Teaching and quality-control laboratories dose reagents from one-litre bottles by measuring cylinder, which is slow and causes spills.
We need a hand-operated bottle-top dispenser that stays on the bottle and gives one set dose per stroke.

1. Dose adjustable from 1 to 10 ml, settable and readable to 0.2 ml or finer. No power supply.
2. At 10 ml and 20 °C, error at most 0.6% after calibration. Laboratories must be able to recalibrate it with ordinary hand tools.
3. Dispensing 10 ml of water in about two seconds takes at most 20 N.
4. It withstands 30 N at either end of the stroke, or 30 N pressed against a blocked outlet, without leaking, breaking or losing its setting.
5. It fits our square amber bottles: 104 mm wide, 215 mm high, S40 neck (40 mm buttress thread, 4 mm pitch, 30 mm mouth). It must also screw onto GL45 necks.
6. On our bottle it works under a shelf 570 mm above the bench, at full stroke.
7. A vessel 180 mm high and 150 mm across fits under the outlet, on any side of the bottle.
8. Liquids are water-thin, up to 2.0 g/cm³, at 15 to 40 °C: dilute acids and alkalis, salt solutions, alcohols. Strong oxidisers and hydrofluoric acid are excluded. Analysts reject reagent that has touched bare rubber.
9. Parts that touch liquid withstand steam at 121 °C.
10. Air replaces the liquid drawn, but lint stays out.
11. No more than the last 10 mm of liquid is left in the bottle.
12. At most 350 g without the bottle. A nearly empty bottle stays on the bench during a normal filling stroke.
13. Users can open it up for cleaning with ordinary hand tools, without loose small parts.
14. 20,000 a year. This is a mid-priced product: cost matters, but not at the expense of accuracy.

## Design

## What the hand and the liquid demand

A piston pump on the bottle's axis suits the job: lift to fill, press to dispense. The 30 N press against a blocked outlet sets the pressure, and 30 N at the top stop loads the dose setting. Error at 10 ml may be 0.06 ml, so play in the stop matters as much as the bore.

## Bore against shelf height

Each extra millimetre of stroke adds about two to the raised height: one in the closed pump and one in the lift.

| Bore | Stroke for 10 ml | 0.15 mm play at the stop | Raised height | Result |
|---|---|---|---|---|
| 10 mm | 127 mm | 0.012 ml | about 599 mm | over the 570 mm shelf |
| 12.25 mm | 85 mm | 0.018 ml | 514 mm | chosen |
| 20 mm | 32 mm | 0.047 ml | lower | play alone uses 0.47% of the 0.6% |

The chosen area is π/4 × 12.25² = 118 mm², so 85 mm sweeps 10.02 ml. A 30 N press gives 30/118 = 0.25 MPa, or 2.5 bar.

The cylinder is precision-bore borosilicate tube, 16 mm outside. Its greatest hoop stress is 0.25 × (8² + 6.125²)/(8² − 6.125²) = 1 MPa.

## A stop that keeps its setting

A sliding sleeve carries the piston. A stop segment inside its wall meets a fixed collar at the top of the lift. A pointer plate outside the wall and a knob on an M3 stud clamp the segment at the chosen dose.

| Clamp | Force needed to hold 30 N |
|---|---|
| Smooth faces, two at friction 0.2 | 30/(2 × 0.2) = 75 N |
| Rack, teeth 0.35 mm high at 0.85 mm pitch | 30 × 0.425/0.35 = 36 N, friction ignored |

The rack holds with half the clamp force and gives repeatable 0.1 ml steps. A knob torque of 0.1 N·m clamps with about 0.1/(0.2 × 0.003) = 170 N. PP creeps, so what steam and time leave of this must be measured against the 36 N. One and a half turns of the knob free 0.75 mm, enough to lift the teeth out. The scale has 51 ticks, one per 0.2 ml.

The segment hits the collar on one side, so the sleeve leans within its play. A foot ring guides it on four ribs of the cylinder guard. The ribs end 3 mm below the collar, above the segment's foot at the top stop, so the segment can rub along a rib but cannot land on its end.

## Sealing without bare rubber

A rubber piston ring would touch the reagent. A plain PTFE lip would not, but it creeps and wears with nothing to follow it up. The piston is therefore closed PTFE with a thin lip, 0.05 mm larger than the bore, and a dry FKM O-ring behind it. An FEP-jacketed O-ring seals the glass in the valve block.

Under a blocked outlet, liquid beneath the glass pushes it up with 0.25 × π/4 × (16² − 12.25²) = 21 N. The press fit must hold this; the collar catches the glass if it moves.

## Two valves that come out whole

Both valves use 5 mm alumina balls on 90° PTFE cones. At 3.9 g/cm³ the inlet ball sinks in every listed liquid. The outlet lies on its side, so it needs a spring: 1.5 mm compression × 0.19 N/mm = 0.28 N. On a 3.54 mm contact circle that opens at 0.29 bar.

Loose balls would be lost during cleaning. Each valve is instead a screwed cartridge, with its ball shut in by a pressed plug. The plug's flange also serves as the sealing washer.

## Reaching both necks and any side

A separate nut for each neck would need two pumps or a nut change. Instead the pump has a GL45 nut, and an adapter takes it to S40. The nut swivels on the valve block, so the spout can be aimed before tightening.

The spout reaches 168 mm from the axis, and its tip is 205 mm above the bench. A 150 mm vessel beside the bottle's corner needs 75 + 65 = 140 mm of reach. The arm slides down a dovetail rail over the fitted tube and lifts off again.

Air enters through a notch in the cover and a porous PTFE plug with 50 µm pores.

## Materials and processes at 20,000 a year

This volume pays for injection moulds. PP suits the listed liquids and steam, and its toughness allows snap fits and threads that strip off a core.

| Pieces | Material | Process | What it asks of the shape |
|---|---|---|---|
| Sleeve, cap, foot ring, head insert, knob, pointer, collar, upper ring | PP | moulded | draft, even walls, shallow catches |
| Stop segment | PP on a stainless M3 bolt | overmoulded | bolt head locked in the plastic |
| Guard, piston mount | PP | split mould with cores | seats sloped 5° |
| Spout arm, cover | PP | moulded with slides | arm open below |
| Tip | PP | split mould with a pin | tapered bore |
| Bottle nut, adapter, tube nut | PP | moulded, inside threads cut | run-outs behind threads |
| Valve block | PP | moulded, then socket and ports machined | ribbed spool, stock on sealing seats |
| Piston, valve bodies, ball stop, valve seat | PTFE | turned, flats and slots milled | simple round forms |
| Piston rod | stainless 316 | turned, slot milled | thread reliefs |

The upper ring's thread strips at (46.3 − 44.7)/44.7 = 3.6% stretch. The nut's GL45 thread would need 6.3%, so it is cut. Unscrewing cores could mould it instead.

Bought parts are the bottle, glass cylinder, balls, Hastelloy spring, FEP tubing, O-rings, vent plug, threaded inserts, bolt and lock nut.

## Building from the block upwards

1. Fit the vent plug and cylinder seal to the block, and snap the nut on warm.
2. Load and screw in the inlet valve. Slide on the cover, then screw in the outlet valve. Press in the glass.
3. Fit the slider, insert and foot ring to the sleeve. Put the upper ring and sleeve over the guard, and weld the collar on through the sleeve's head.
4. Screw this barrel to the block with the upper ring.
5. Join rod, O-ring, piston, mount and lock nut. Enter the piston and screw the mount into the sleeve.
6. Fit the discharge tube with its tip and nut, then the arm and the filling tube. Leak-test, calibrate and snap on the cap.
7. Screw the adapter onto the bottle and the pump onto the adapter.

For calibration the cap comes off, the lock nut is slackened and the rod is turned. One turn is 1 mm, or 0.12 ml.

## Check against the brief

| Need | Verdict |
|---|---|
| 1. Dose | Met: 0.1 ml steps, 0.2 ml marks |
| 2. Error 0.6% | To be tested by weighing; the key's full play is 0.18%. Recalibration met: a 10 mm spanner and a screwdriver do it |
| 3. Force 20 N | To be tested; estimate 9 N |
| 4. 30 N loads | To be tested. At the top stop the highest bearing pressure worked out is 30/(5.25 × 1.8) = 3.2 MPa, on the pointer's key. The weld and seals need pull and pressure tests |
| 5. Necks | Met: S40 through the adapter, GL45 directly. The filling tube must suit the other bottle's depth |
| 6. Shelf 570 mm | Met: 514 mm raised |
| 7. Vessel | Met: 25 mm above it, 28 mm from the bottle's corner |
| 8. Liquids | No bare rubber is wetted; compatibility to be tested |
| 9. Steam | To be tested, especially press fits and the lip |
| 10. Air | 50 µm pores keep lint out; airflow to be tested |
| 11. Liquid left | Met: the slanted tube end lies 3.5 to 7.5 mm above the floor |
| 12. Mass and lift | To be tested; estimate 275 g, and about 5 N of lift against 8 N of weight |
| 13. Cleaning | Met: piston and valve cartridges unscrew, balls stay captive |
| 14. Volume and cost | Processes suit 20,000 a year; not costed, so moulds and pieces need quotes before release |

Weak spots:

- PP parts lengthen the stroke by an estimated 0.03% per degree, so a pump calibrated at 20 °C gives about 0.6% more at 40 °C. Warm work needs its own calibration.
- A jerked lift can draw up to 0.1 MPa × 118 mm² = 12 N of suction and raise an empty bottle. The buyer must be asked whether a warning to hold the bottle is enough.
- Trapped air may take an estimated 0.04 ml off a dose; calibration takes out only the steady part, and weighing must show the rest.
- Only the nut's clamp holds the spout's direction, so a hard knock can turn it. The tightening torque that prevents this has to be worked out.
- The tube is open toward the bottle at the arm's end and bends if the tip is pushed that way. The arm needs a clip across this opening, which isn't in the model yet.
- The welded collar keeps sleeve and guard together for good, and the bottle nut cannot be removed. These pieces lie outside the liquid's path and are cleaned assembled.

design.py (build123d, millimetres) builds the pieces and their assembly, and ends with product, the parts list, where each made piece names the folder of its shop programs. Its other words: bodies: what moves as one, the first standing still; joins: how the copies of a body hold; joints: a tree, each at 0 in the pose drawn; after: joints that move first; holds_by: the pair that keeps a setting, or hand, or load; flexible: thin and springy; stops: copies that meet at the end of a range; springs: their two ends; order: each copy with the way it comes from, and how far; show: about six seconds of the product at work; comes_out: pulls right out; yearly: how many are made in a year; spec: the ratings, loads, sizes and flows of such a product. Part 1 of 2:

FILE: design.py
"""Bottle-top dispenser, 1 to 10 ml, on a square amber bottle."""
import math

from build123d import *


DRAFT = math.tan(math.radians(0.6))
PLAY = 0.2  # a side, between moulded pieces
UP = (Align.CENTER, Align.CENTER, Align.MIN)

# Coarse threads: diameters at the tip and the foot of the ridge or groove, flat at its tip, pitch
GL_NECK, GL_NUT = (45, 42.3, 1, 4), (45.4, 42.7, 1.2, 4)  # DIN 168 GL45, ridge and groove; straight flanks
S40_NECK, S40_NUT, BUTTRESS = (40, 37, 1, 4), (40.6, 37.6, 1.6, 4), (10, 30)  # bottle finish S40, ridge and groove, and its lower and upper flank
BLOCK_THREAD, RING_THREAD = (46, 44.2, 0.8, 3), (44.7, 46.3, 0.8, 3)  # moulded ridges; the inner ones are shallow enough to strip off their cores
MOUNT_THREAD, HEAD_THREAD = (45, 43.3, 0.5, 2), (43.7, 45.3, 0.5, 2)
FLANK = 30

# Metric threads: major diameter, pitch
VALVE_THREAD = (10, 1)
ROD_THREAD = (6, 1)
STUD_THREAD = (3, 0.5)
GL_RELIEF, FINE_RELIEF = 4, 2  # run-outs behind the cut threads


def flank_step(outer, inner):
    """How far apart along the axis two ridges lie when their flanks touch."""
    return (outer[2] + inner[2] + (outer[0] - inner[0]) * math.tan(math.radians(FLANK))) / 2


# Bottle: rows of height, width, corner radius
BOTTLE_W, BOTTLE_R, BOTTLE_H, BOTTLE_FLOOR, GLASS_WALL = 104, 21, 215, 5, 3.5
HEEL = [(0, 91, 17), (3, 96, 19), (9, 100, 20), (17, 102.5, 20.5), (27, BOTTLE_W, BOTTLE_R)]
SHOULDER = [(120, BOTTLE_W, BOTTLE_R), (130, 103.5, 21.5), (139, 99.5, 23.5), (148, 91, 26.5), (157, 78.5, 28.5), (165, 66, 29), (171, 58.5, 28), (177, 55, 27.4)]
LABEL_Z, LABEL_H, LABEL_DEPTH = 34, 83, 0.7
BEAD_Z, BEAD_R, NECK_R, MOUTH_R = 183.5, 32.5, 27.6, 15

# Adapter and bottle nut
ADAPTER_Z, ADAPTER_R, ADAPTER_H = 193, 28.6, 24.5
ADAPTER_DECK = BOTTLE_H - ADAPTER_Z
ADAPTER_TOP, ADAPTER_BORE, BOSS_START = 40, 18.6, 3
KNURLS, KNURL_H = 72, 5
NUT_Z, NUT_RIM, NUT_LIP, NUT_H = 218, 15, 18, 20.5
GRIPS, GRIP_TURN = 22, -137.5
# Where the threads end, so that their loaded flanks touch
NUT_GROOVE, ADAPTER_GROOVE = NUT_LIP - 2.2, ADAPTER_DECK - 2.2
NECK_RIDGE = NUT_Z + NUT_GROOVE - GL_NUT[3] - PLAY - ADAPTER_Z
BOTTLE_RIDGE = ADAPTER_Z + ADAPTER_GROOVE - 0.35

# Valve block, from its seat on the adapter
BLOCK_Z = ADAPTER_Z + ADAPTER_TOP
FLANGE_R, FLANGE_H, SNAP = 20.8, 3, 0.7
BLOCK_R, DECK, BLOCK_H, CUP_R, WEB, WEB_TIP, BLOCK_RIDGE = 24.9, 28.5, 39.5, 19.7, 2.4, 1.8, 38
WEB_START = NUT_Z + NUT_H + 0.3 - BLOCK_Z
FLOOR, SOCKET_TOP, SOCKET_R, SOCKET_GRIP = 25, 37, 11.3, 0.08
SOCKET_SEAL, GLAND_D, GLAND_Z, GLAND_W = (15.5, 1.5), 18.4, 33, 2  # O-ring, squeezed 20%
INLET_MOUTH, INLET_SEAT = -13.5, 3
OUTLET_H, OUTLET_MOUTH, OUTLET_SEAT = 14.5, 23.5, 7
PORT_D, TAP_SHORT, SEAL_D, SEAL_L, PASSAGE_D, PINS_MEET = 9, 5.5, 8.5, 4, 3, 10
VENT_AT, VENT_Z, VENT_R, VENT_MOUTH, VENT_D, VENT_L, RISER_D = (8.5, -10.5), 9.2, 3.6, 21, 4, 4, 2
ON_VENT = Plane((VENT_AT[0], 0, VENT_Z), x_dir=(1, 0, 0), z_dir=(0, -1, 0))

# Valves and tubes
BALL_D, BALL_LIFT, SEAT_D, CHAMBER_D = 5, 1.5, 5, 6
BALL_RISE = BALL_D / 2 * math.sqrt(2)  # centre above the apex of a 90 degree seat
HEX_AF, HEX_L, NIPPLE_L, GRIP = 12, 5, 7, 0.08
BARB, BARB_LAND, BARB_BACK, BARB_CREST, BARB_RUN = 0.25, 2.5, 4.5, 5, 6  # its height, and places along the nipple
NOSE_D, NOSE_L, NOSE_CHAMFER, VALVE_THREAD_END = SEAL_D + GRIP, 6.5, 0.3, 15.5
WASHER_D, WASHER_T, PLUG_L, SEAT_PLUG, STOP_PLUG, STOP_SLOT = 7.8, 1.2, 3.5, 6.2, 6.5, (2, 1.5)
INLET_HEX, OUTLET_HEX, UNION_L = VALVE_THREAD_END + FINE_RELIEF, 26.8, 9
FILL_TUBE, SPOUT_TUBE = (8, 6), (6, 4)  # FEP tubing, outside and bore
POCKET_D, OUTLET_BORE_L, SPOUT_BORE, TUBE_GAP, FILL_END = 4.2, 28, 2.5, 0.5, 8
TUBE_NUT_L, TUBE_NUT_TAP, TUBE_NUT_HOLE, TAKE_UP = 15, 9, 10.6, 1
OUTLET_CHAMBER, BYPASS, BYPASS_DEPTH = 8, (5.9, 2.5), 2
SPRING_D, SPRING_WIRE, SPRING_COILS, SPRING_FREE, SPRING_L = 3.8, 0.3, 10, 11.5, 10
# Places along a valve body, from its nose
INLET_NOSE, OUTLET_NOSE = BLOCK_Z + INLET_SEAT - WASHER_T, OUTLET_SEAT + WASHER_T
INLET_BALL = PLUG_L + math.sqrt((BALL_D / 2) ** 2 - (PASSAGE_D / 2) ** 2) + BALL_LIFT
INLET_CHAMBER = INLET_BALL + BALL_RISE - SEAT_D / 2
OUTLET_BALL = PLUG_L - SEAT_D / 2 + BALL_RISE
OUTLET_LIFT = OUTLET_CHAMBER - math.sqrt((BALL_D / 2) ** 2 - (POCKET_D / 2) ** 2) - OUTLET_BALL
SPRING_START = OUTLET_BALL + math.sqrt((BALL_D / 2) ** 2 - (SPRING_D / 2 - SPRING_WIRE) ** 2)
SPRING_POCKET = SPRING_START + SPRING_L
OUTLET_NIPPLE = OUTLET_HEX + HEX_L + UNION_L
ON_PORT = Plane((0, 0, OUTLET_H), x_dir=(0, 0, 1), z_dir=(-1, 0, 0))
PORTS = [(Plane.XY, INLET_MOUTH, INLET_SEAT), (ON_PORT, OUTLET_MOUTH, OUTLET_SEAT)]

# Cover, upper ring and spout; the arm's rows are reach, half width, depth below the tube, wall
COVER_R, COVER_H, COVER_WALL, NOTCH_TURN, NOTCH_R = 27.1, 28.6, 1.8, -8, 1
FORK_R, FORK_T, FORK_L, COVER_PLAY = 23.3, 1.4, 14, 0.1
BOSS_X, BOSS_R, BOSS_DROP = 28.5, 10.5, 10
RAIL_L, RAIL_R, RAIL_DROP, GROOVE_L, GROOVE_R, TONGUE_L, DOVETAIL, DETENT = 5.5, 8.2, 7, 2.85, 6.7, 2.7, 20, 0.35
RING_Z, RING_H, RING_LIP, RING_HOLE = 262, 16, 13, 19
SEAT_SLOPE = math.tan(math.radians(5))  # of seats that a split cavity forms
RING_RIDGE = BLOCK_Z + BLOCK_RIDGE - flank_step(BLOCK_THREAD, RING_THREAD) + RING_THREAD[3] - RING_Z
ARM = [(BOSS_X, 10, 9.5, 1.65), (76, 9, 9.5, 1.65), (110, 5.3, 7.2, 2), (143, 5.2, 7, 2)]
REACH, BEND_R, EYE_TOP, EYE_BOTTOM, EYE_R, TUBE_END, TIP_D, TIP_L = 168, 15, 14.5, 28.5, 3.4, 26.5, 5.8, 16
SPOUT_Z = BLOCK_Z + OUTLET_H

# Cylinder, guard and piston
BORE, GLASS_D, GLASS_L = 12.25, 16, 140
GUARD_Z, GUARD_H, GUARD_R, GUARD_BASE = BLOCK_Z + BLOCK_H, 124.5, 13.8, 7.5
GUARD_TOP_R = GUARD_R - (GUARD_H - GUARD_BASE) * DRAFT
GUIDE_R, GUIDE_W, GUIDE_TOP, GUIDES = 14, 1.2, 112, 4
COLLAR_R, COLLAR_H, GLASS_ROOM = 16.8, 14, 0.8  # the room lets the guard shrink in the cold
WELD_L, WELD_SHEAR = 1.5, 0.2  # the collar's shear joint: its depth, and its interference a side
PISTON_L, PISTON_D, PISTON_CHAMFER, PISTON_HOLE, PISTON_TAP = 23, BORE - 0.2, 0.5, 14.5, 13  # the play lets PTFE swell at 121 C
LIP_D, LIP_BORE, LIP_L, LIP_CREST = BORE + 0.05, 11, 6, (1.2, 1.8)  # the crest's edges lie so far under the piston's top
LIP_RING, RING_ROOT, RING_SEAT, RING_W = (6.5, 2.5), 6.6, 3.6, 3.3  # O-ring, squeezed 12%
ROD_D, ROD_NECK, ROD_SHANK, ROD_TOP, ROD_SLOT, SPIGOT_L = 8, 4.6, 127, 148.5, (1.5, 1.6), 11
FLOOR_Z = BLOCK_Z + FLOOR
ROD_Z = FLOOR_Z + PISTON_L - LIP_L

# Sleeve, from its foot; the scale looks toward its -y
SLEEVE_Z, SLEEVE_TURN, SLEEVE_R, SLEEVE_H = 283, -31.5, 19.5, 129
HEAD_R, HEAD_START, HEAD_BORE, HEAD_THREAD_L = 25, 112, 21.6, 6.4
SLEEVE_BORE, WAIST = 17, 22  # the bore is narrowest where its two cores meet
FACE_Y, FACE_W, FACE_BACK, CHANNEL_W = 21, 18.5, 18.4, 14.6
SLOT_X, SLOT_W, SLOT_START, SLOT_L = 1.2, 5.4, 6.6, 98.4
STROKE, ZERO, TICKS = 85, 98, 50
TOOTH, TOOTH_H, RACK_END = STROKE / 100, 0.35, 8.8  # a tooth is 0.1 ml
INSERT_Z, INSERT_W, INSERT_H, INSERT_T, WINDOW_W = 110, 20, 12.5, 1.5, 16
HOOK_START, HOOK_W, HOOK_PLAY = 2.1, 8, 0.05
FOOT_T, FOOT_H, FOOT_RIM = 1.5, 3, 1.2
FOOT_BUSH, BARB_W, FOOT_BEAD, FOOT_GROOVE = 15.9, 6, 3, 17.65
MOUNT_DEPTH, MOUNT_H, MOUNT_R, MOUNT_GROOVE, MOUNT_RIDGE, CAP_BEAD, CAP_CATCH = 6.3, 6.2, 23.2, 22.6, -1.3, 4, 0.3
BUSH_D, BUSH_L, BUSH_FLANGE = 8, 9, (11, 1.2)
CAP_R, CAP_BAND, CAP_TOP_R, CAP_EDGE, CAP_H = 24.8, 8.8, 18, 15.4, 17
PRY_TURN, PRY_W, PRY_H = 50, 8, 1.5
HEAD_Z = SLEEVE_Z + SLEEVE_H

# Slider, set to 0.1 ml
SETTING = TOOTH
SEGMENT_W, SEGMENT_H, SEGMENT_T, STUD_SEAT, STUD_AF = 11, 12, 4, 2, 5.5
KEY_L, KEY_T, KEY_PLAY = 8, 2.2, 0.15
KEY_W = SLOT_W - KEY_PLAY
POINTER_H, POINTER_T, STUD_L = 10, 2, 12
KNOB_R, KNOB_L, KNOB_FLUTES, KNOB_OPEN = 5.4, 9, 12, 540
POINTER_LIFT = KNOB_OPEN / 360 * STUD_THREAD[1]
KNOB_OFF = 360 * (STUD_L - STUD_SEAT - FACE_Y + FACE_BACK - POINTER_T) / STUD_THREAD[1]
TRAVEL = ZERO - SEGMENT_H / 2 - SLOT_START  # just past 10 ml
IN_SEGMENT = Location((0, 0, -STUD_SEAT), (180, 0, 0))
COLLAR_Z = SLEEVE_Z + ZERO + SEGMENT_H / 2
COLLAR_ROOF = GUARD_Z + GUARD_H - COLLAR_Z


def section(*points, plane=Plane.XZ):
    """A closed outline, on the usual plane from (radius, height) points; a third number rounds that corner."""
    with BuildSketch(plane) as sketch:
        Polygon(*[point[:2] for point in points], align=None)
        for x, y, radius in [point for point in points if len(point) == 3]:
            fillet(sketch.vertices().sort_by_distance((x, y))[0], radius)
    return sketch.sketch


def arch(x, r, drop, lean=0):
    """A round-topped outline across the spout, whose legs spread with the draft; lean tips its top toward +x."""
    with BuildSketch(Plane((x, 0, 0), x_dir=(0, 1, 0), z_dir=(1, 0, -lean))) as sketch:
        with BuildLine():
            foot = r + drop * DRAFT
            ThreePointArc((-r, 0), (0, r), (r, 0))
            Polyline((r, 0), (foot, -drop), (-foot, -drop), (-r, 0))
        make_face()
    return sketch.sketch


def grip_rib(root, tip, r):
    """A round rib that tapers from its root to its tip, both (radius, height)."""
    start, end = Vector(root[0], 0, root[1]), Vector(tip[0], 0, tip[1])
    with BuildPart(Plane(start, z_dir=end - start)) as rib:
        Cone(r, 0.85 * r, (end - start).length, align=UP)
        fillet(rib.edges().filter_by(GeomType.CIRCLE).sort_by(SortBy.RADIUS)[0], 0.4 * r)
    return rib.part


def rounded_loft(rows, wall=0, ruled=False):
    with BuildPart() as body:
        for z, width, radius in rows:
            with BuildSketch(Plane.XY.offset(z)):
                RectangleRounded(width - 2 * wall, width - 2 * wall, radius - wall)
        loft(ruled=ruled)
    return body.part


def sleeve_outline(grow=0):
    """The barrel with its raised scale face."""
    with BuildSketch() as sketch:
        Circle(SLEEVE_R + grow)
        w = FACE_W / 2 + grow
        Polygon((-w, -FACE_Y - grow), (w, -FACE_Y - grow), (w + 1, -15), (-w - 1, -15), align=None)
        fillet(sketch.vertices().group_by(Axis.Y)[0], 0.4 + grow / 2)
    return sketch.sketch


def rack_outline(teeth):
    """Teeth as (height, place along the rack), with a valley at 0 and at each pitch."""
    points = [(TOOTH_H * (k % 2), k * TOOTH / 2) for k in range(2 * teeth[0], 2 * teeth[1] + 1)]
    return [(-1, points[0][1]), *points, (-1, points[-1][1])]


def thread_turns(form, top, turns, back=0, flanks=(FLANK, FLANK), draft=0):
    """The turns of a right-hand ridge or groove. It ends on the x axis at height top, or is screwed back from there by so many degrees; draft widens its tip upward."""
    tip, foot, flat, pitch = form[0] / 2, form[1] / 2, form[2] / 2, form[3]
    foot += math.copysign(0.3, foot - tip)
    lower, upper = (flat + abs(foot - tip) * math.tan(math.radians(flank)) for flank in flanks)
    with BuildPart() as turn:
        with BuildLine() as path:
            Helix(pitch, pitch, tip)
        sweep(section((tip - draft * flat, -flat), (tip + draft * flat, flat), (foot, upper), (foot, -lower)), path.wire(), is_frenet=True)
    return [Pos(0, 0, top - (k + 1 + back / 360) * pitch) * Rot(0, 0, -back) * turn.part for k in range(turns)]


def make_bottle():
    with BuildPart() as bottle:
        for rows in (HEEL, [HEEL[-1], SHOULDER[0]], SHOULDER):
            add(rounded_loft(rows))
        floor = (BOTTLE_FLOOR, *HEEL[1][1:])
        add(rounded_loft([floor, HEEL[-1], *SHOULDER], GLASS_WALL, ruled=True), mode=Mode.SUBTRACT)
        with BuildSketch(Plane.XY.offset(LABEL_Z)):
            Rectangle(2 * BOTTLE_W, 2 * BOTTLE_W)
            RectangleRounded(BOTTLE_W - 2 * LABEL_DEPTH, BOTTLE_W - 2 * LABEL_DEPTH, BOTTLE_R - LABEL_DEPTH, mode=Mode.SUBTRACT)
        extrude(amount=LABEL_H, mode=Mode.SUBTRACT)
        base, shelf, root = SHOULDER[-1][0], ADAPTER_Z - 1, S40_NECK[1] / 2
        with BuildSketch(Plane.XZ):
            Polygon((23.5, base), (NECK_R, base), (NECK_R, BEAD_Z), (NECK_R + 1, BEAD_Z + 3), (NECK_R + 0.5, shelf - 1), (NECK_R - 2, shelf), (root, shelf),
                    (root, BOTTLE_H), (MOUTH_R, BOTTLE_H), (MOUTH_R, shelf - 3), (23.5, BEAD_Z), align=None)
            with Locations((BEAD_R - 4, BEAD_Z)):
                SlotOverall(8, 5.5)
        revolve(axis=Axis.Z)
        with Locations((0, 0, BEAD_Z)):
            with PolarLocations(BEAD_R - 2.5, 4, 45):  # lugs for a tamper ring
                Box(4.5, 4, 4, align=UP)
        for turn in thread_turns(S40_NECK, BOTTLE_RIDGE, 3, flanks=BUTTRESS):
            add(turn)
    return bottle.part


def adapter_body():
    top_r, r, bore, neck = ADAPTER_R - ADAPTER_H * DRAFT, S40_NUT[0] / 2, S40_NUT[1] / 2, GL_NECK[1] / 2
    with BuildPart() as adapter:
        relief = ADAPTER_DECK - GL_RELIEF
        revolve(section((ADAPTER_R, 0), (top_r, ADAPTER_H, 3), (MOUTH_R + 0.5, ADAPTER_H), (MOUTH_R + 0.5, ADAPTER_DECK), (r + 0.1, ADAPTER_DECK), (r + 0.1, relief), (bore, relief),
                        (bore, BOSS_START), (r + 2.3, BOSS_START), (r + 2.5, ADAPTER_DECK, 0.8), (top_r - 2.2, ADAPTER_DECK, 1), (ADAPTER_R - 2.2, 0)), Axis.Z)
        with BuildSketch(Plane.XY.offset(BOSS_START + 1)):  # ribs tie the threaded boss to the skirt
            with PolarLocations(r + 4.2, 8):
                Rectangle(5, 0.9)
        extrude(amount=ADAPTER_DECK - BOSS_START, taper=-0.6)
        revolve(section((ADAPTER_BORE - 0.2, ADAPTER_H), (neck, ADAPTER_H), (neck, ADAPTER_TOP), (ADAPTER_BORE, ADAPTER_TOP)), Axis.Z)
        with PolarLocations(ADAPTER_R, KNURLS):
            Cone(0.95, 0.85, KNURL_H, align=UP)
        for turn in thread_turns(GL_NECK, NECK_RIDGE, 2):
            add(turn)
    return adapter.part


def make_adapter():
    with BuildPart() as adapter:
        add(adapter_body())
        for turn in thread_turns(S40_NUT, ADAPTER_GROOVE, 5, flanks=BUTTRESS):
            add(turn, mode=Mode.SUBTRACT)
    return adapter.part


def bottle_nut_body():
    r, relief, lip = GL_NUT[1] / 2, GL_NUT[0] / 2 + 0.1, FLANGE_R - SNAP
    with BuildPart() as nut:
        revolve(section((r, 0), (24.6, 0, 0.7), (25.4, NUT_RIM - 2.2), (26.77, NUT_RIM - 2.2, 0.4), (26.8, NUT_RIM), (BLOCK_R, NUT_RIM), (BLOCK_R - 0.1, NUT_H),
                        (lip + 1, NUT_H), (lip, NUT_H - 1.7), (lip, NUT_LIP), (relief, NUT_LIP), (relief, NUT_LIP - GL_RELIEF), (r, NUT_LIP - GL_RELIEF)), Axis.Z)
        with PolarLocations(0, GRIPS, GRIP_TURN):
            add(grip_rib((25.3, NUT_RIM - 1.5), (24.6, 1.2), 1.3))
    return nut.part


def make_bottle_nut():
    with BuildPart() as nut:
        add(bottle_nut_body())
        for turn in thread_turns(GL_NUT, NUT_GROOVE, 5):
            add(turn, mode=Mode.SUBTRACT)
    return nut.part


def cover_bore(z):
    return COVER_R - COVER_WALL - z * DRAFT


def block_webs():
    """Crossed webs between the two decks: they keep the nut down, centre the cover and take its torque."""
    reach = cover_bore(0)
    with BuildPart() as webs:
        with BuildSketch(Plane.XY.offset(WEB_START)):
            Rectangle(2 * reach, WEB)
            Polygon((WEB / 2, 0), (WEB_TIP / 2, reach), (-WEB_TIP / 2, reach), (-WEB / 2, 0), (-WEB_TIP / 2, -reach), (WEB_TIP / 2, -reach), align=None)
        extrude(amount=DECK - 1 - WEB_START)
        Cone(reach - COVER_PLAY, cover_bore(DECK) - COVER_PLAY - 0.05, DECK, align=UP, mode=Mode.INTERSECT)
        with Locations((-OUTLET_MOUTH, 0, OUTLET_H)):
            Box(5, 5, 13, align=(Align.MAX, Align.CENTER, Align.CENTER), mode=Mode.SUBTRACT)
    return webs.part

def make_valve_block():
    """A ribbed spool: flange and inlet below, outlet at the side, glass socket and ring thread above. The flat flange seats on any GL45 neck."""
    r, neck, socket, bore = BLOCK_THREAD[1] / 2, FLANGE_R - SNAP - PLAY, (GLASS_D - SOCKET_GRIP) / 2, PASSAGE_D / 2
    with BuildPart() as block:
        revolve(section((0, INLET_MOUTH), (7, INLET_MOUTH), (7.25, 3.5, 0.8), (15.8, 3.5, 0.8), (16, 0), (FLANGE_R - 0.3, 0), (FLANGE_R, 0.5),
                        (FLANGE_R, FLANGE_H), (neck, FLANGE_H), (neck, WEB_START + 0.1), (5.6, 6.4, 1), (4.2, 8), (4.2, FLOOR - 2.8), (10.5, FLOOR - 2.3), (10.5, DECK - 2.9),
                        (BLOCK_R, DECK - 2.2), (BLOCK_R, DECK - 0.3), (r, DECK), (r, BLOCK_H),
                        (CUP_R, BLOCK_H), (CUP_R - 0.2, DECK, 0.8), (SOCKET_R, DECK, 0.8), (SOCKET_R - 0.15, SOCKET_TOP), (0, SOCKET_TOP)), Axis.Z)
        with Locations((0, 0, DECK)):
            with PolarLocations(FORK_R - PLAY, 2, 90):  # the cover's forks pass here
                Box(3, WEB + 2 * (FORK_T + PLAY), 8, align=(Align.MIN, Align.CENTER, Align.CENTER), mode=Mode.SUBTRACT)
        add(block_webs())
        for turn in thread_turns(BLOCK_THREAD, BLOCK_RIDGE, 2):
            add(turn)
        revolve(section((0, FLOOR), (socket, FLOOR), (socket, SOCKET_TOP - 1), (socket + 0.5, SOCKET_TOP), (0, SOCKET_TOP)), Axis.Z, mode=Mode.SUBTRACT)
        with Locations((0, 0, GLAND_Z)):
            Cylinder(GLAND_D / 2, GLAND_W, mode=Mode.SUBTRACT)
        with BuildSketch(ON_VENT):
            Circle(VENT_R)
            Rectangle(2 * VENT_R, VENT_R, align=(Align.CENTER, Align.MAX))
        extrude(amount=VENT_MOUTH, taper=0.6)
        add(ON_PORT * revolve(section((0, 0), (3.6, 0), (6.2, OUTLET_SEAT - 1.5), (7, OUTLET_SEAT + SEAL_L + 1), (7, OUTLET_MOUTH), (0, OUTLET_MOUTH)), Axis.Z, mode=Mode.PRIVATE))
        # Each port: tapping hole, thread, and a reamed bore in which the valve's nose seals
        for port, mouth, shoulder in PORTS:
            for d, short in ((SEAL_D, 0), (PORT_D, SEAL_L), (VALVE_THREAD[0], TAP_SHORT)):
                with BuildSketch(port.offset(mouth)):
                    Circle(d / 2)
                extrude(amount=shoulder - mouth - math.copysign(short, shoulder - mouth), mode=Mode.SUBTRACT)
        revolve(section((0, INLET_SEAT), (bore + 0.05, INLET_SEAT), (bore - 0.1, PINS_MEET), (bore + 0.2, FLOOR), (0, FLOOR)), Axis.Z, mode=Mode.SUBTRACT)
        with Locations(ON_PORT):
            Cone(bore - 0.2, bore, OUTLET_SEAT, align=UP, mode=Mode.SUBTRACT)
        # Vent: its plug is shut in between a shoulder and the cover, and can't drop into the bottle.
        plug, shoulder = (VENT_D - GRIP) / 2, VENT_MOUTH - VENT_L
        vent = section((0, 4), (1.3, 4), (1.5, shoulder), (plug, shoulder), (plug, VENT_MOUTH), (0, VENT_MOUTH))
        add(ON_VENT * revolve(vent, Axis.Z, mode=Mode.PRIVATE), mode=Mode.SUBTRACT)
        with Locations(VENT_AT):
            Cylinder(RISER_D / 2, VENT_Z, align=UP, mode=Mode.SUBTRACT)
    return block.part


def valve_outline(hexagon):
    """Nose, thread and shank of a valve body, up to its hexagon. The nose is tight in its bore, and the thread starts clear of the tap's lead."""
    r, nose = VALVE_THREAD[0] / 2, NOSE_D / 2
    return [(nose - NOSE_CHAMFER, 0), (nose, NOSE_CHAMFER), (nose, NOSE_L), (r, NOSE_L + r - nose), (r, VALVE_THREAD_END), (nose, VALVE_THREAD_END), (nose, hexagon)]


def chamber_outline(plug, depth):
    """The hollow in a valve's nose: a bore for its plug, then the ball's chamber."""
    return [(0, 0), (plug / 2 + 0.2, 0), (plug / 2, 0.2), (plug / 2, PLUG_L + 0.3), (CHAMBER_D / 2, PLUG_L + 0.3), (CHAMBER_D / 2, depth)]


def plug_outline(plug):
    """A plug that shuts the ball into its valve; its flange is the sealing washer between valve and block."""
    r = (plug + GRIP) / 2
    return [(PASSAGE_D / 2, -WASHER_T), (WASHER_D / 2, -WASHER_T), (WASHER_D / 2, 0), (r, 0), (r, PLUG_L - 0.3), (r - 0.3, PLUG_L)]


def nipple_outline(start, tube):
    """A land that keeps the tube square, a neck and a barb."""
    r, crest = tube[1] / 2, tube[1] / 2 + BARB
    return [(radius, start + z) for radius, z in ((crest, 0), (crest, BARB_LAND), (r, BARB_LAND), (r, BARB_BACK), (crest, BARB_BACK), (crest, BARB_CREST), (r - 0.2, NIPPLE_L))]


def stretched_end(tube, gap):
    """A tube's end as the nipple widens it, from the nipple's root; it closes in again behind the barb."""
    outside, bore, swell = tube[0] / 2, tube[1] / 2, BARB - GRIP / 2
    wall = [(swell, gap), (swell, BARB_LAND + 0.1), (0.05, BARB_LAND + 0.8), (0.05, BARB_BACK - 0.3), (swell, BARB_BACK - 0.05), (swell, BARB_CREST), (0, BARB_RUN)]
    with BuildPart() as end:
        revolve(section(*[(bore + r, z) for r, z in wall], *[(outside + r, z) for r, z in wall[::-1]]), Axis.Z)
    return end.part


def make_inlet_valve():
    end, bore = INLET_HEX + HEX_L, PASSAGE_D / 2
    with BuildPart() as valve:
        with BuildSketch(Plane.XY.offset(INLET_HEX)):
            RegularPolygon(HEX_AF / 2, 6, major_radius=False)
        extrude(amount=HEX_L)
        revolve(section((0, 0), *valve_outline(INLET_HEX), *nipple_outline(end, FILL_TUBE), (0, end + NIPPLE_L)), Axis.Z)
        seat = [(SEAT_D / 2, INLET_CHAMBER), (bore, INLET_CHAMBER + SEAT_D / 2 - bore)]
        revolve(section(*chamber_outline(STOP_PLUG, INLET_CHAMBER), *seat, (bore, end + NIPPLE_L), (0, end + NIPPLE_L)), Axis.Z, mode=Mode.SUBTRACT)
    return valve.part


def make_ball_stop():
    with BuildPart() as stop:
        revolve(section(*plug_outline(STOP_PLUG), (PASSAGE_D / 2, PLUG_L)), Axis.Z)
        with Locations((0, 0, PLUG_L - STOP_SLOT[1])):  # liquid gets by the lifted ball
            Box(WASHER_D, *STOP_SLOT, align=UP, mode=Mode.SUBTRACT)
    return stop.part


def make_valve_seat():
    with BuildPart() as seat:
        revolve(section(*plug_outline(SEAT_PLUG), (SEAT_D / 2, PLUG_L), (PASSAGE_D / 2, PLUG_L - (SEAT_D - PASSAGE_D) / 2)), Axis.Z)
    return seat.part


def make_outlet_valve():
    union, r, nose, end = OUTLET_HEX + HEX_L, VALVE_THREAD[0] / 2, NOSE_D / 2, OUTLET_NIPPLE + NIPPLE_L
    with BuildPart() as valve:
        with BuildSketch(Plane.XY.offset(OUTLET_HEX)):
            RegularPolygon(HEX_AF / 2, 6, major_radius=False)
        extrude(amount=HEX_L)
        revolve(section((0, 0), *valve_outline(OUTLET_HEX), (nose, union + FINE_RELIEF), (r, union + FINE_RELIEF), (r, OUTLET_NIPPLE - 0.7), (nose, OUTLET_NIPPLE),
                        *nipple_outline(OUTLET_NIPPLE, SPOUT_TUBE), (0, end)), Axis.Z)
        revolve(section(*chamber_outline(SEAT_PLUG, OUTLET_CHAMBER), (0, OUTLET_CHAMBER)), Axis.Z, mode=Mode.SUBTRACT)
        for d, depth in ((POCKET_D, SPRING_POCKET), (PASSAGE_D, OUTLET_BORE_L), (SPOUT_BORE, end)):
            Cylinder(d / 2, depth, align=UP, mode=Mode.SUBTRACT)
        with BuildSketch(Plane.XY.offset(OUTLET_CHAMBER)):  # liquid gets by when a hard stroke drives the ball against the pocket
            SlotOverall(*BYPASS)
        extrude(amount=BYPASS_DEPTH, mode=Mode.SUBTRACT)
    return valve.part


def make_tube_nut():
    """It slides along the tube, and its cone pinches the tube on the barb."""
    r, nose, crest = VALVE_THREAD[0] / 2, SPOUT_TUBE[0] / 2 + 0.08, UNION_L + BARB_CREST - TAKE_UP
    with BuildPart() as nut:
        revolve(section((r, 0), (6.6, 0), (6.45, TUBE_NUT_HOLE + 1), (5, TUBE_NUT_L), (nose, TUBE_NUT_L), (nose, crest + 0.5), (nose + 0.1, crest),
                        (PORT_D / 2, TUBE_NUT_HOLE), (PORT_D / 2, TUBE_NUT_TAP), (r, TUBE_NUT_TAP)), Axis.Z)
        with PolarLocations(6.4, 12):
            Cone(0.75, 0.6, TUBE_NUT_HOLE, align=UP)
    return nut.part


def make_ball():
    with BuildPart() as ball:
        Sphere(BALL_D / 2)
    return ball.part


def make_tube(outside, bore, length):
    with BuildPart() as tube:
        Cylinder(outside / 2, length, align=UP)
        Hole(bore / 2)
    return tube.part


def make_outlet_spring():
    # The room that its coils take
    return make_tube(SPRING_D, SPRING_D - 2 * SPRING_WIRE, SPRING_L)


def make_glass_cylinder():
    with BuildPart() as glass:
        add(make_tube(GLASS_D, BORE, GLASS_L))
        chamfer(glass.edges().filter_by(GeomType.CIRCLE), 0.5)
    return glass.part


def make_o_ring(bore, cord):
    with BuildPart() as ring:
        Torus((bore + cord) / 2, cord / 2)
    return ring.part


def make_vent_plug():
    with BuildPart() as plug:
        Cylinder(VENT_D / 2, VENT_L, align=UP)
    return plug.part


def make_filling_tube():
    nipple = INLET_NOSE - INLET_HEX - HEX_L - FILL_END
    with BuildPart() as tube:
        add(make_tube(*FILL_TUBE, nipple - BARB_RUN))
        add(Pos(0, 0, nipple) * Rot(180, 0, 0) * stretched_end(FILL_TUBE, TUBE_GAP))
        split(bisect_by=Plane((0, 0, 2.5), z_dir=(0.5, 0, 1)))
    return tube.part


def make_discharge_tube():
    nipple = OUTLET_NOSE + OUTLET_NIPPLE
    with BuildPart() as tube:
        with BuildLine(Plane.XZ) as path:
            FilletPolyline((-nipple - BARB_RUN, 0), (-REACH, 0), (-REACH, BARB_RUN - TUBE_END), radius=BEND_R)
        with BuildSketch(Plane.YZ.offset(-nipple - BARB_RUN)):
            Circle(SPOUT_TUBE[0] / 2)
            Circle(SPOUT_TUBE[1] / 2, mode=Mode.SUBTRACT)
        sweep(path=path.wire())
        add(Pos(-nipple, 0, 0) * Rot(0, -90, 0) * stretched_end(SPOUT_TUBE, TUBE_GAP))
        add(Pos(-REACH, 0, -TUBE_END) * stretched_end(SPOUT_TUBE, 0))
    return tube.part


def make_tip():
    r = TIP_D / 2
    with BuildPart() as tip:
        revolve(section((1, -TIP_L), (2.05, -TIP_L, 0.5), (r - 0.1, -6, 20), (r, 0), *nipple_outline(0, SPOUT_TUBE), (1.15, NIPPLE_L)), Axis.Z)
    return tip.part


def dovetail(length):
    """The room between the cover's boss and its rail, which the arm's tongue fills. A pull on the slanted flanks draws the arm's legs together."""
    back, flank = -BOSS_X - length + 15 * DRAFT, 3 * math.tan(math.radians(DOVETAIL))
    half = [(-BOSS_X + 2, GROOVE_R + 3), (back + flank, GROOVE_R + 3), (back, GROOVE_R)]
    with BuildPart() as room:
        extrude(section(*half, *[(x, -y) for x, y in half[::-1]], plane=Plane.XY.offset(-15)), 30, (-DRAFT, 0, 1))
    return room.part


def cover_rail():
    # Neck and rail, behind which the arm slides down
    with BuildPart() as rail:
        loft([arch(-BOSS_X - 1, RAIL_R, RAIL_DROP), arch(-BOSS_X - RAIL_L, RAIL_R, RAIL_DROP, DRAFT)])
        add(dovetail(GROOVE_L), mode=Mode.SUBTRACT)
        extrude(arch(1 - BOSS_X, GROOVE_R, RAIL_DROP), RAIL_L - 1, (-1, 0, 0))
    return rail.part


def make_cover():
    top_r = COVER_R - COVER_H * DRAFT
    with BuildPart() as cover:
        Cone(COVER_R, top_r, COVER_H, align=UP)
        with Locations((0, 0, OUTLET_H)):
            add(extrude(arch(BOSS_DROP * DRAFT - BOSS_X, BOSS_R, BOSS_DROP, DRAFT), 8, (1, 0, 0), mode=Mode.PRIVATE))
            add(cover_rail())
        Cone(cover_bore(0), cover_bore(COVER_H), COVER_H, align=UP, mode=Mode.SUBTRACT)
        with BuildSketch(Plane.XY.offset(COVER_H)):  # two forks straddle the block's webs, and keep the spout's torque off the outlet valve
            with GridLocations(WEB_TIP + 2 * COVER_PLAY + FORK_T, 2 * FORK_R + 2.5, 2, 2):
                Rectangle(FORK_T, 2.5)
        extrude(amount=-FORK_L, taper=0.6)
        with Locations(Plane((-BOSS_X - RAIL_L - 0.5, 0, OUTLET_H), z_dir=(1, 0, 0))):
            Cone(VALVE_THREAD[0] / 2 + 0.45, VALVE_THREAD[0] / 2 + 0.3, 12, align=UP, mode=Mode.SUBTRACT)
        with PolarLocations(0, 2, 90):  # an upright line on each side
            add(grip_rib((top_r, COVER_H + 1), (COVER_R, -1), 0.3), mode=Mode.SUBTRACT)
        with Locations(Rot(0, 0, NOTCH_TURN) * Pos(0, -COVER_R, 0) * Rot(90, 0, 0)):  # air inlet
            Cylinder(NOTCH_R, 6, mode=Mode.SUBTRACT)
    return cover.part


def arm_channel():
    # The arm is open below and behind its eye, so that it drops over the fitted tube
    hood, depth = ARM[-1][0], EYE_BOTTOM + 1
    with BuildPart() as room:
        loft([arch(-x, r - wall, depth) for x, r, _, wall in [*ARM, (hood + 4, *ARM[-1][1:])]], ruled=True)
        add(dovetail(TONGUE_L), mode=Mode.SUBTRACT)
        with BuildSketch(Plane.XY.offset(-depth)):
            SlotCenterPoint(((-REACH - hood - 6) / 2, 0), (-REACH, 0), 2 * EYE_R)
        extrude(amount=depth, taper=0.6)
    return room.part


def arm_underside():
    """The arm's lower edge seen from the side, from the last of its rows to the eye."""
    drop = ARM[-1][2]
    with BuildLine() as line:
        FilletPolyline((-ARM[-1][0], -drop), (6.5 - REACH, -drop), (5.5 - REACH, -EYE_BOTTOM), radius=8)
    return line.line


def arm_throat():
    # The tongue's opening sits on the cover's neck; two ramped detents catch under it, and let go at a lift
    throat, crest, catch = GROOVE_R + 0.05, GROOVE_R - DETENT, -RAIL_DROP
    detent = [(throat + RAIL_DROP * DRAFT, catch), (crest, catch - 0.5), (crest, catch - 0.9), (throat + 0.3, -ARM[0][2])]
    with BuildPart() as room:
        extrude(arch(-BOSS_X, throat, RAIL_DROP), TONGUE_L + 0.5, (-1, 0, 0))
        extrude(section(*detent, *[(-y, z) for y, z in detent[::-1]], plane=Plane.YZ.offset(-BOSS_X)), TONGUE_L + 0.5, (-1, 0, 0))
    return room.part


def make_spout_arm():
    hood, r, drop, _ = ARM[-1]
    lip = 1  # the window's rim lies just inside the tube's middle
    with BuildPart() as arm:
        with BuildSketch(Plane.XY.offset(-EYE_BOTTOM)):
            with Locations((-REACH - 0.5, 0)):
                SlotCenterPoint((20, 0), (0, 0), 2 * (r + EYE_BOTTOM * DRAFT))
        extrude(amount=EYE_BOTTOM + 3, taper=0.6)
        with BuildSketch(Plane.XZ):
            with BuildLine():
                add(arm_underside())
                Polyline((5.5 - REACH, -EYE_BOTTOM), (-REACH - 8, -EYE_BOTTOM), (-REACH - 8, -EYE_TOP), (lip - REACH - 2, -EYE_TOP))
                RadiusArc((lip - REACH - 2, -EYE_TOP), (lip - REACH + 0.3, 2 - EYE_TOP), -2.3)
                RadiusArc((lip - REACH + 0.3, 2 - EYE_TOP), (BEND_R - REACH, -lip), BEND_R - lip)
                Line((BEND_R - REACH, -lip), (-hood - 2.5, -lip))
                RadiusArc((-hood - 2.5, -lip), (-hood, 1.2), -2.5)
                Line((-hood, 1.2), (-hood, -drop))
            make_face()
        extrude(amount=8, both=True, mode=Mode.INTERSECT)
        loft([arch(-x, half, depth) for x, half, depth, _ in ARM], ruled=True)
        add(arm_channel(), mode=Mode.SUBTRACT)
        add(arm_throat(), mode=Mode.SUBTRACT)
    return arm.part


def make_upper_ring():
    r = RING_THREAD[1] / 2
    with BuildPart() as ring:
        revolve(section((r + 0.15, 0), (27.8, 0), (27.78, 1.8, 0.5), (25.8, 1.8), (25.6, RING_LIP + 0.5), (21.5, RING_H, 4), (RING_HOLE + 0.1, RING_H), (RING_HOLE, RING_LIP), (r - 0.07, RING_LIP - (r - 0.07 - RING_HOLE) * SEAT_SLOPE)), Axis.Z)
        with PolarLocations(0, GRIPS, GRIP_TURN):
            add(grip_rib((25.7, 1), (25.6, RING_LIP + 0.3), 1.3))
        for turn in thread_turns(RING_THREAD, RING_RIDGE, 3, draft=-3 * DRAFT):
            add(turn)
    return ring.part


def make_guard():
    flange, bore = RING_Z + RING_LIP - GUARD_Z, GUARD_R - 2.5
    with BuildPart() as guard:
        with BuildSketch(Plane.XY.offset(GUARD_BASE - 0.5)):  # parallel ribs guide the foot ring, and run on behind the stop segment so that it can't land on their ends
            with PolarLocations(GUIDE_R, GUIDES):
                Rectangle(2, GUIDE_W, align=(Align.MAX, Align.CENTER))
        extrude(amount=GUIDE_TOP - GUARD_BASE)
        revolve(section((16.6, -2), (CUP_R - PLAY - 0.1, -2), (CUP_R - PLAY, 0), (RING_HOLE + 2.5, 0), (RING_HOLE + 2.5, flange - 2.5 * SEAT_SLOPE),
                        (RING_HOLE - 0.5, flange + 0.5 * SEAT_SLOPE), (RING_HOLE - 0.6, GUARD_BASE - 0.5, 1.8),
                        (GUARD_R, GUARD_BASE, 0.8), (GUARD_TOP_R, GUARD_H), (bore - (GUARD_H - 5) * DRAFT, GUARD_H), (bore, 5.3, 1.5), (16.4, 5.3, 0.8)), Axis.Z)
    return guard.part


def make_stop_collar():
    """The upper stop of every dose. Its roof seats on the guard, to which it is welded; it only centres the glass and keeps it in."""
    r, glass, keeper = GUARD_TOP_R, GLASS_D / 2 + PLAY, FLOOR_Z + GLASS_L + GLASS_ROOM - COLLAR_Z
    land = r - WELD_SHEAR  # the shear joint's land, as moulded; it melts into the guard as the horn drives the collar home
    weld = [(land, COLLAR_ROOF), (land + WELD_L * DRAFT, COLLAR_ROOF - WELD_L), (r + 0.1, COLLAR_ROOF - WELD_L - 0.3)]
    with BuildPart() as collar:
        revolve(section((r + 0.25, 0), (COLLAR_R, 0), (COLLAR_R - 0.05, 2.5), (15.2, 2.5, 0.8), (15, COLLAR_H - 1.5, 1), (11, COLLAR_H - 1.5), (10.5, COLLAR_H), (BORE / 2 + 0.6, COLLAR_H),
                        (BORE / 2 + 0.4, keeper), (glass, keeper), (glass + 0.3, COLLAR_ROOF), *weld), Axis.Z)
    return collar.part


def piston_outline():
    """The piston's side from the top down: a thin lip whose crest seals on the glass, then the body."""
    r, crest = PISTON_D / 2, LIP_D / 2
    return [(r, PISTON_L), (crest, PISTON_L - LIP_CREST[0]), (crest, PISTON_L - LIP_CREST[1]), (r, PISTON_L - LIP_CREST[1] - 1.5), (r, PISTON_CHAMFER)]


def make_piston():
    """Closed at the bottom, so that only PTFE is wetted; a dry O-ring behind the lip makes up for wear and creep."""
    floor, bore = PISTON_L - LIP_L, LIP_BORE / 2
    with BuildPart() as piston:
        revolve(section((0, 0), (0, floor), (bore, floor), (bore, PISTON_L - 0.6), (bore + 0.2, PISTON_L), *piston_outline(), (PISTON_D / 2 - PISTON_CHAMFER, 0)), Axis.Z)
        with Locations((0, 0, floor)):
            Hole(ROD_THREAD[0] / 2, PISTON_TAP)
            Hole((ROD_THREAD[0] - ROD_THREAD[1]) / 2, PISTON_HOLE)
    return piston.part


def make_piston_rod():
    """Screwed home in the piston, where the O-ring's grip, which is more than the lip's drag, locks it."""
    r, neck = ROD_THREAD[0] / 2, ROD_NECK / 2
    with BuildPart() as rod:
        revolve(section((0, -SPIGOT_L), (neck, -SPIGOT_L), (r, r - neck - SPIGOT_L), (r, -FINE_RELIEF), (neck, -FINE_RELIEF), (neck, 0), (ROD_D / 2, 0), (ROD_D / 2, ROD_SHANK),
                        (neck, ROD_SHANK), (neck, ROD_SHANK + FINE_RELIEF), (r, ROD_SHANK + FINE_RELIEF), (r, ROD_TOP - r + neck), (neck, ROD_TOP), (0, ROD_TOP)), Axis.Z)
        add(Pos(0, 0, RING_SEAT - RING_W / 2) * make_tube(ROD_D + 1, RING_ROOT, RING_W), mode=Mode.SUBTRACT)
        with Locations((0, 0, ROD_TOP - ROD_SLOT[1])):  # screwdriver slot, for calibration
            Box(ROD_D, *ROD_SLOT, align=UP, mode=Mode.SUBTRACT)
    return rod.part

def make_piston_mount():
    r, deck, boss, hole = MOUNT_THREAD[1] / 2, 2.5 - MOUNT_DEPTH, MOUNT_H - BUSH_FLANGE[1], (BUSH_D - GRIP) / 2
    rim = HEAD_THREAD[1] / 2 + 0.1  # where its flange seats on the sleeve
    with BuildPart() as mount:
        revolve(section((3.3, -MOUNT_DEPTH), (r, -MOUNT_DEPTH), (r, (r - rim) * SEAT_SLOPE), (MOUNT_R, (MOUNT_R - rim) * SEAT_SLOPE), (MOUNT_R, CAP_BEAD - 2.6),
                        (MOUNT_GROOVE, CAP_BEAD - 2.5), (MOUNT_GROOVE, CAP_BEAD - MOUNT_R + MOUNT_GROOVE), (MOUNT_R, CAP_BEAD), (MOUNT_R, CAP_BEAD + 0.6), (MOUNT_GROOVE - 0.2, MOUNT_H),
                        (19.9, MOUNT_H), (19.7, deck, 1), (7.4, deck, 1), (7.2, boss), (hole, boss), (hole, boss - BUSH_L - 0.8), (3.3, boss - BUSH_L - 0.8)), Axis.Z)
        with BuildSketch(Plane.XY.offset(deck)):  # ribs to turn it by
            with PolarLocations(13.5, 4):
                Rectangle(14, 1.8)
        extrude(amount=7, taper=0.6)
        for turn in thread_turns(MOUNT_THREAD, MOUNT_RIDGE, 2):
            add(turn)
    return mount.part


def make_rod_bush():
    """The calibration thread; the lock nut jams on its flange, with no plastic between."""
    with BuildPart() as bush:
        Cylinder(BUSH_FLANGE[0] / 2, BUSH_FLANGE[1], align=UP)
        Cylinder(BUSH_D / 2, BUSH_L, align=(Align.CENTER, Align.CENTER, Align.MAX))
        Hole(ROD_THREAD[0] / 2)
    return bush.part


def make_cap():
    inside, bead, ring = MOUNT_R + 0.25, MOUNT_R - CAP_CATCH, CAP_TOP_R - 2.5
    with BuildPart() as cap:
        with BuildSketch(Plane.XZ) as outline:
            with BuildLine():
                Polyline((0, CAP_H - 2), (CAP_TOP_R - 1, CAP_EDGE - 1.7), (inside - 0.1, CAP_BAND - 1.2), (inside + 0.05, 0), (CAP_R, 0), (CAP_R - 0.15, CAP_BAND))
                RadiusArc((CAP_R - 0.15, CAP_BAND), (CAP_TOP_R, CAP_EDGE), -30)
                Line((CAP_TOP_R, CAP_EDGE), (ring, CAP_EDGE + 0.2))
                TangentArc((0, CAP_H), (ring, CAP_EDGE + 0.2), tangent=(1, 0))
                Line((0, CAP_H), (0, CAP_H - 2))
            make_face()
            fillet(outline.vertices().sort_by_distance((CAP_TOP_R, CAP_EDGE))[0], 3)
        revolve(axis=Axis.Z)
        # Three short beads with 45 degree backs draw the cap down; a notch at the back, beside one, lets it be prised off
        back = [(radius, CAP_BEAD + radius - MOUNT_R) for radius in (bead, inside + 0.3)]
        catch = revolve(section((inside + 0.3, CAP_BEAD - 2.4), (bead, CAP_BEAD - 0.8), *back), Axis.Z, 20, mode=Mode.PRIVATE)
        with PolarLocations(0, 3, PRY_TURN - 32):
            add(catch)
        with PolarLocations(CAP_R, 1, PRY_TURN):
            Box(5, PRY_W, PRY_H, align=UP, mode=Mode.SUBTRACT)
    return cap.part


def sleeve_bore(z):
    return SLEEVE_BORE + abs(z - WAIST) * DRAFT


def sleeve_room():
    """The sleeve's inside: bore, head and the channel in which the stop segment runs."""
    r, thread = HEAD_THREAD[1] / 2, SLEEVE_H - HEAD_THREAD_L
    with BuildPart() as room:
        revolve(section((0, 0), (sleeve_bore(0), 0), (SLEEVE_BORE, WAIST), (sleeve_bore(HEAD_START - 3), HEAD_START - 3), (HEAD_BORE - 0.1, HEAD_START + 2), (HEAD_BORE, thread),
                        (r - 0.02, thread), (r + 0.1, SLEEVE_H), (0, SLEEVE_H)), Axis.Z)
        with Locations((0, -FACE_BACK - 5, 0)):  # the scale wall runs on behind the insert
            Box(30, 10, thread - 2.5, align=UP, mode=Mode.SUBTRACT)
        for z in (0, WAIST, HEAD_START + 2):
            with BuildSketch(Plane.XY.offset(z)):
                Rectangle(CHANNEL_W + 2 * (sleeve_bore(z) - SLEEVE_BORE) - 0.6, FACE_BACK, align=(Align.CENTER, Align.MAX))
        loft(ruled=True)
    return room.part


def make_sleeve():
    face = Plane.XZ.offset(FACE_Y)
    with BuildPart() as sleeve:
        extrude(sleeve_outline(), HEAD_START)
        revolve(section((0, HEAD_START - 4.5), (SLEEVE_R, HEAD_START - 4.5), (22.3, HEAD_START - 1), (HEAD_R, HEAD_START - 0.3, 0.8), (HEAD_R, SLEEVE_H), (0, SLEEVE_H)), Axis.Z)
        with BuildSketch(face) as recess:  # for the insert
            with Locations((0, INSERT_Z - 3)):
                Rectangle(INSERT_W + PLAY, INSERT_H + 3 + PLAY / 2, align=(Align.CENTER, Align.MIN))
            fillet(recess.vertices().group_by(Axis.Y)[-1], 2)
        extrude(amount=5, taper=-1, mode=Mode.SUBTRACT)
        add(sleeve_room(), mode=Mode.SUBTRACT)
        # The foot ring's groove has sloped flanks, and strips off its core
        revolve(section((0, FOOT_BEAD - 0.45), (SLEEVE_BORE, FOOT_BEAD - 0.45), (FOOT_GROOVE, FOOT_BEAD - 0.05), (FOOT_GROOVE, FOOT_BEAD + 1), (SLEEVE_BORE, FOOT_BEAD + 1.8), (0, FOOT_BEAD + 1.8)),
                Axis.Z, mode=Mode.SUBTRACT)
        for turn in thread_turns(HEAD_THREAD, SLEEVE_H + MOUNT_RIDGE + flank_step(MOUNT_THREAD, HEAD_THREAD), 2, 120, draft=3 * DRAFT):
            add(turn)
        with BuildSketch(face):
            with Locations((SLOT_X, SLOT_START)):
                Rectangle(SLOT_W, SLOT_L, align=(Align.CENTER, Align.MIN))
            with Locations((0, INSERT_Z + 2)):
                Rectangle(WINDOW_W, INSERT_H - 2 + PLAY / 2, align=(Align.CENTER, Align.MIN))
        extrude(amount=-4, mode=Mode.SUBTRACT)
        teeth = (-round((ZERO - SLOT_START) / TOOTH), round((SLOT_START + SLOT_L - ZERO) / TOOTH))
        rack = section(*[(h - FACE_Y, ZERO + z) for h, z in rack_outline(teeth)], plane=Plane.YZ.offset(SLOT_X))
        extrude(rack, RACK_END - SLOT_X, (1, 0, 0), mode=Mode.SUBTRACT)
        with BuildSketch(face):  # a tick for each 0.2 ml
            for k in range(TICKS + 1):
                with Locations((SLOT_X - SLOT_W / 2 - 0.4, ZERO - k * STROKE / TICKS)):
                    Rectangle(6.5 if k % 10 == 0 else 4.6 if k % 5 == 0 else 3, 0.45, align=(Align.MAX, Align.CENTER))
            with Locations((SLOT_X, SLOT_START + SLOT_L)):  # the scale panel's upper edge
                Rectangle(9.4, 0.45, align=(Align.MAX, Align.MAX))
        extrude(amount=-0.35, mode=Mode.SUBTRACT)
    return sleeve.part


def barb_windows():
    """Openings in the foot ring, through which the mould forms the undersides of its barbs."""
    with BuildPart() as windows:
        with BuildSketch(Plane.XY.offset(FOOT_BEAD)):
            with PolarLocations(FOOT_BUSH + 0.6, 3, 90):
                Rectangle(2.4, BARB_W)
        extrude(amount=-FOOT_BEAD - FOOT_T, taper=-3)
        with Locations((0, 0, -FOOT_T)):
            Cone(FOOT_BUSH - 0.25, FOOT_BUSH - 0.1, FOOT_T + FOOT_BEAD, align=UP, mode=Mode.SUBTRACT)
    return windows.part


def make_foot_ring():
    bore, top, barb = GUIDE_R + PLAY, FOOT_BEAD + 2, FOOT_GROOVE - 0.1
    with BuildPart() as ring:
        revolve(section((FOOT_BUSH - 0.5, FOOT_BEAD), (barb, FOOT_BEAD), (barb, FOOT_BEAD + 0.5), (barb - 0.8, top), (FOOT_BUSH - 0.5, top)), Axis.Z)
        with PolarLocations(barb, 3, 90):  # three barbs
            barbs = Box(6, BARB_W, 3 * top, mode=Mode.PRIVATE)
        add(barbs, mode=Mode.INTERSECT)
        with BuildPart() as plate:
            extrude(Pos(0, 0, -FOOT_T) * sleeve_outline(FOOT_RIM), FOOT_H)
            chamfer(plate.edges().group_by(Axis.Z)[0], 0.4)
            extrude(sleeve_outline(0.1), FOOT_H, mode=Mode.SUBTRACT)
        Cone(FOOT_BUSH, FOOT_BUSH - 0.1, top, align=UP)
        revolve(section((0, -FOOT_T), (bore, -FOOT_T), (bore + 0.15, top), (0, top)), Axis.Z, mode=Mode.SUBTRACT)
        add(barb_windows(), mode=Mode.SUBTRACT)
    return ring.part


def make_head_insert():
    wall, x = FACE_Y - FACE_BACK + PLAY, WINDOW_W / 2 - HOOK_PLAY
    with BuildPart() as insert:
        with BuildSketch() as plate:
            Rectangle(INSERT_W, INSERT_H, align=(Align.CENTER, Align.MIN))
            fillet(plate.vertices().group_by(Axis.Y)[-1], 2)
        extrude(amount=HEAD_R - FACE_Y + 0.5, taper=1)
        with Locations((0, 0, -FACE_Y)):  # the frame follows the head's curve
            Cylinder(HEAD_R, 3 * INSERT_H, rotation=(90, 0, 0), mode=Mode.INTERSECT)
        with BuildSketch(Plane.XY.offset(INSERT_T - 0.4)):
            with Locations((0, INSERT_H / 2 - 2)):
                RectangleRounded(INSERT_W - 2, INSERT_H + 2, 1.2)
        extrude(amount=HEAD_R - FACE_Y, taper=-1, mode=Mode.SUBTRACT)
        with BuildSketch(Plane.XY.offset(INSERT_T)) as panel:
            Rectangle(INSERT_W - 3.6, INSERT_H - 1.8, align=(Align.CENTER, Align.MIN))
            fillet(panel.vertices().group_by(Axis.Y)[-1], 0.8)
        extrude(amount=-0.4)
        for side in (1, -1):  # hooks
            hook = [(x, 0), (x, -wall), (x + 0.4, -wall), (x + 0.4, -wall - 0.3), (x - 0.2, -wall - 1.3), (x - 0.75, -wall - 1.3), (x - 0.85, 0)]
            extrude(section(*[(side * u, z) for u, z in hook], plane=Plane.XZ.offset(-HOOK_START)), HOOK_W, (0, 1, 0))
    return insert.part


def make_stop_segment():
    with BuildPart() as segment:
        with BuildSketch():
            RectangleRounded(SEGMENT_W, SEGMENT_H, 0.5)
        extrude(amount=-SEGMENT_T, taper=0.6)
        with BuildSketch():  # two lugs run in the slot and hold the pointer's key between them
            Rectangle(KEY_W, SEGMENT_H)
            Rectangle(KEY_W, KEY_L + KEY_PLAY, mode=Mode.SUBTRACT)
        extrude(amount=KEY_T)
        add(IN_SEGMENT * make_stud(), mode=Mode.SUBTRACT)  # moulded in
    return segment.part


def make_pointer():
    r, right = POINTER_H / 2, RACK_END - SLOT_X - 0.2
    with BuildPart() as pointer:
        with BuildSketch():
            with BuildLine():
                Polyline((0, r), (right, r), (right, -r), (0, -r))
                TangentArc((0, -r), (-3.5, -3.5), tangent=(-1, 0))
                Polyline((-3.5, -3.5), (-6.4, -0.3), (-6.4, 0.3), (-3.5, 3.5))
                TangentArc((0, r), (-3.5, 3.5), tangent=(-1, 0))
            make_face()
        extrude(amount=POINTER_T)
        with BuildSketch():
            Rectangle(KEY_W, KEY_L)
        extrude(amount=-KEY_T)
        teeth = section(*[(z, -h) for h, z in rack_outline((-5, 5))], plane=Plane.YZ.offset(SLOT_W / 2))
        extrude(teeth, right - SLOT_W / 2, (1, 0, 0))
        Hole(STUD_THREAD[0] / 2 + 0.1)
    return pointer.part


def make_knob():
    with BuildPart() as knob:
        Cone(4.9, 4.1, KNOB_L, align=UP)
        fillet(knob.edges().sort_by(Axis.Z)[-1], 0.6)
        with PolarLocations(0, KNOB_FLUTES):
            add(grip_rib((4.4, -0.5), (3.8, KNOB_L - 0.3), 0.95))
        split(bisect_by=Plane.XY)
        Cylinder(KNOB_R, 1.2, align=UP)
        Cylinder(2, 7, align=UP, mode=Mode.SUBTRACT)  # for a heat-set insert M3 x 6
    return knob.part


def make_brass_insert():
    with BuildPart() as insert:
        add(Pos(0, 0, -6) * make_tube(4, STUD_THREAD[0], 6))
    return insert.part
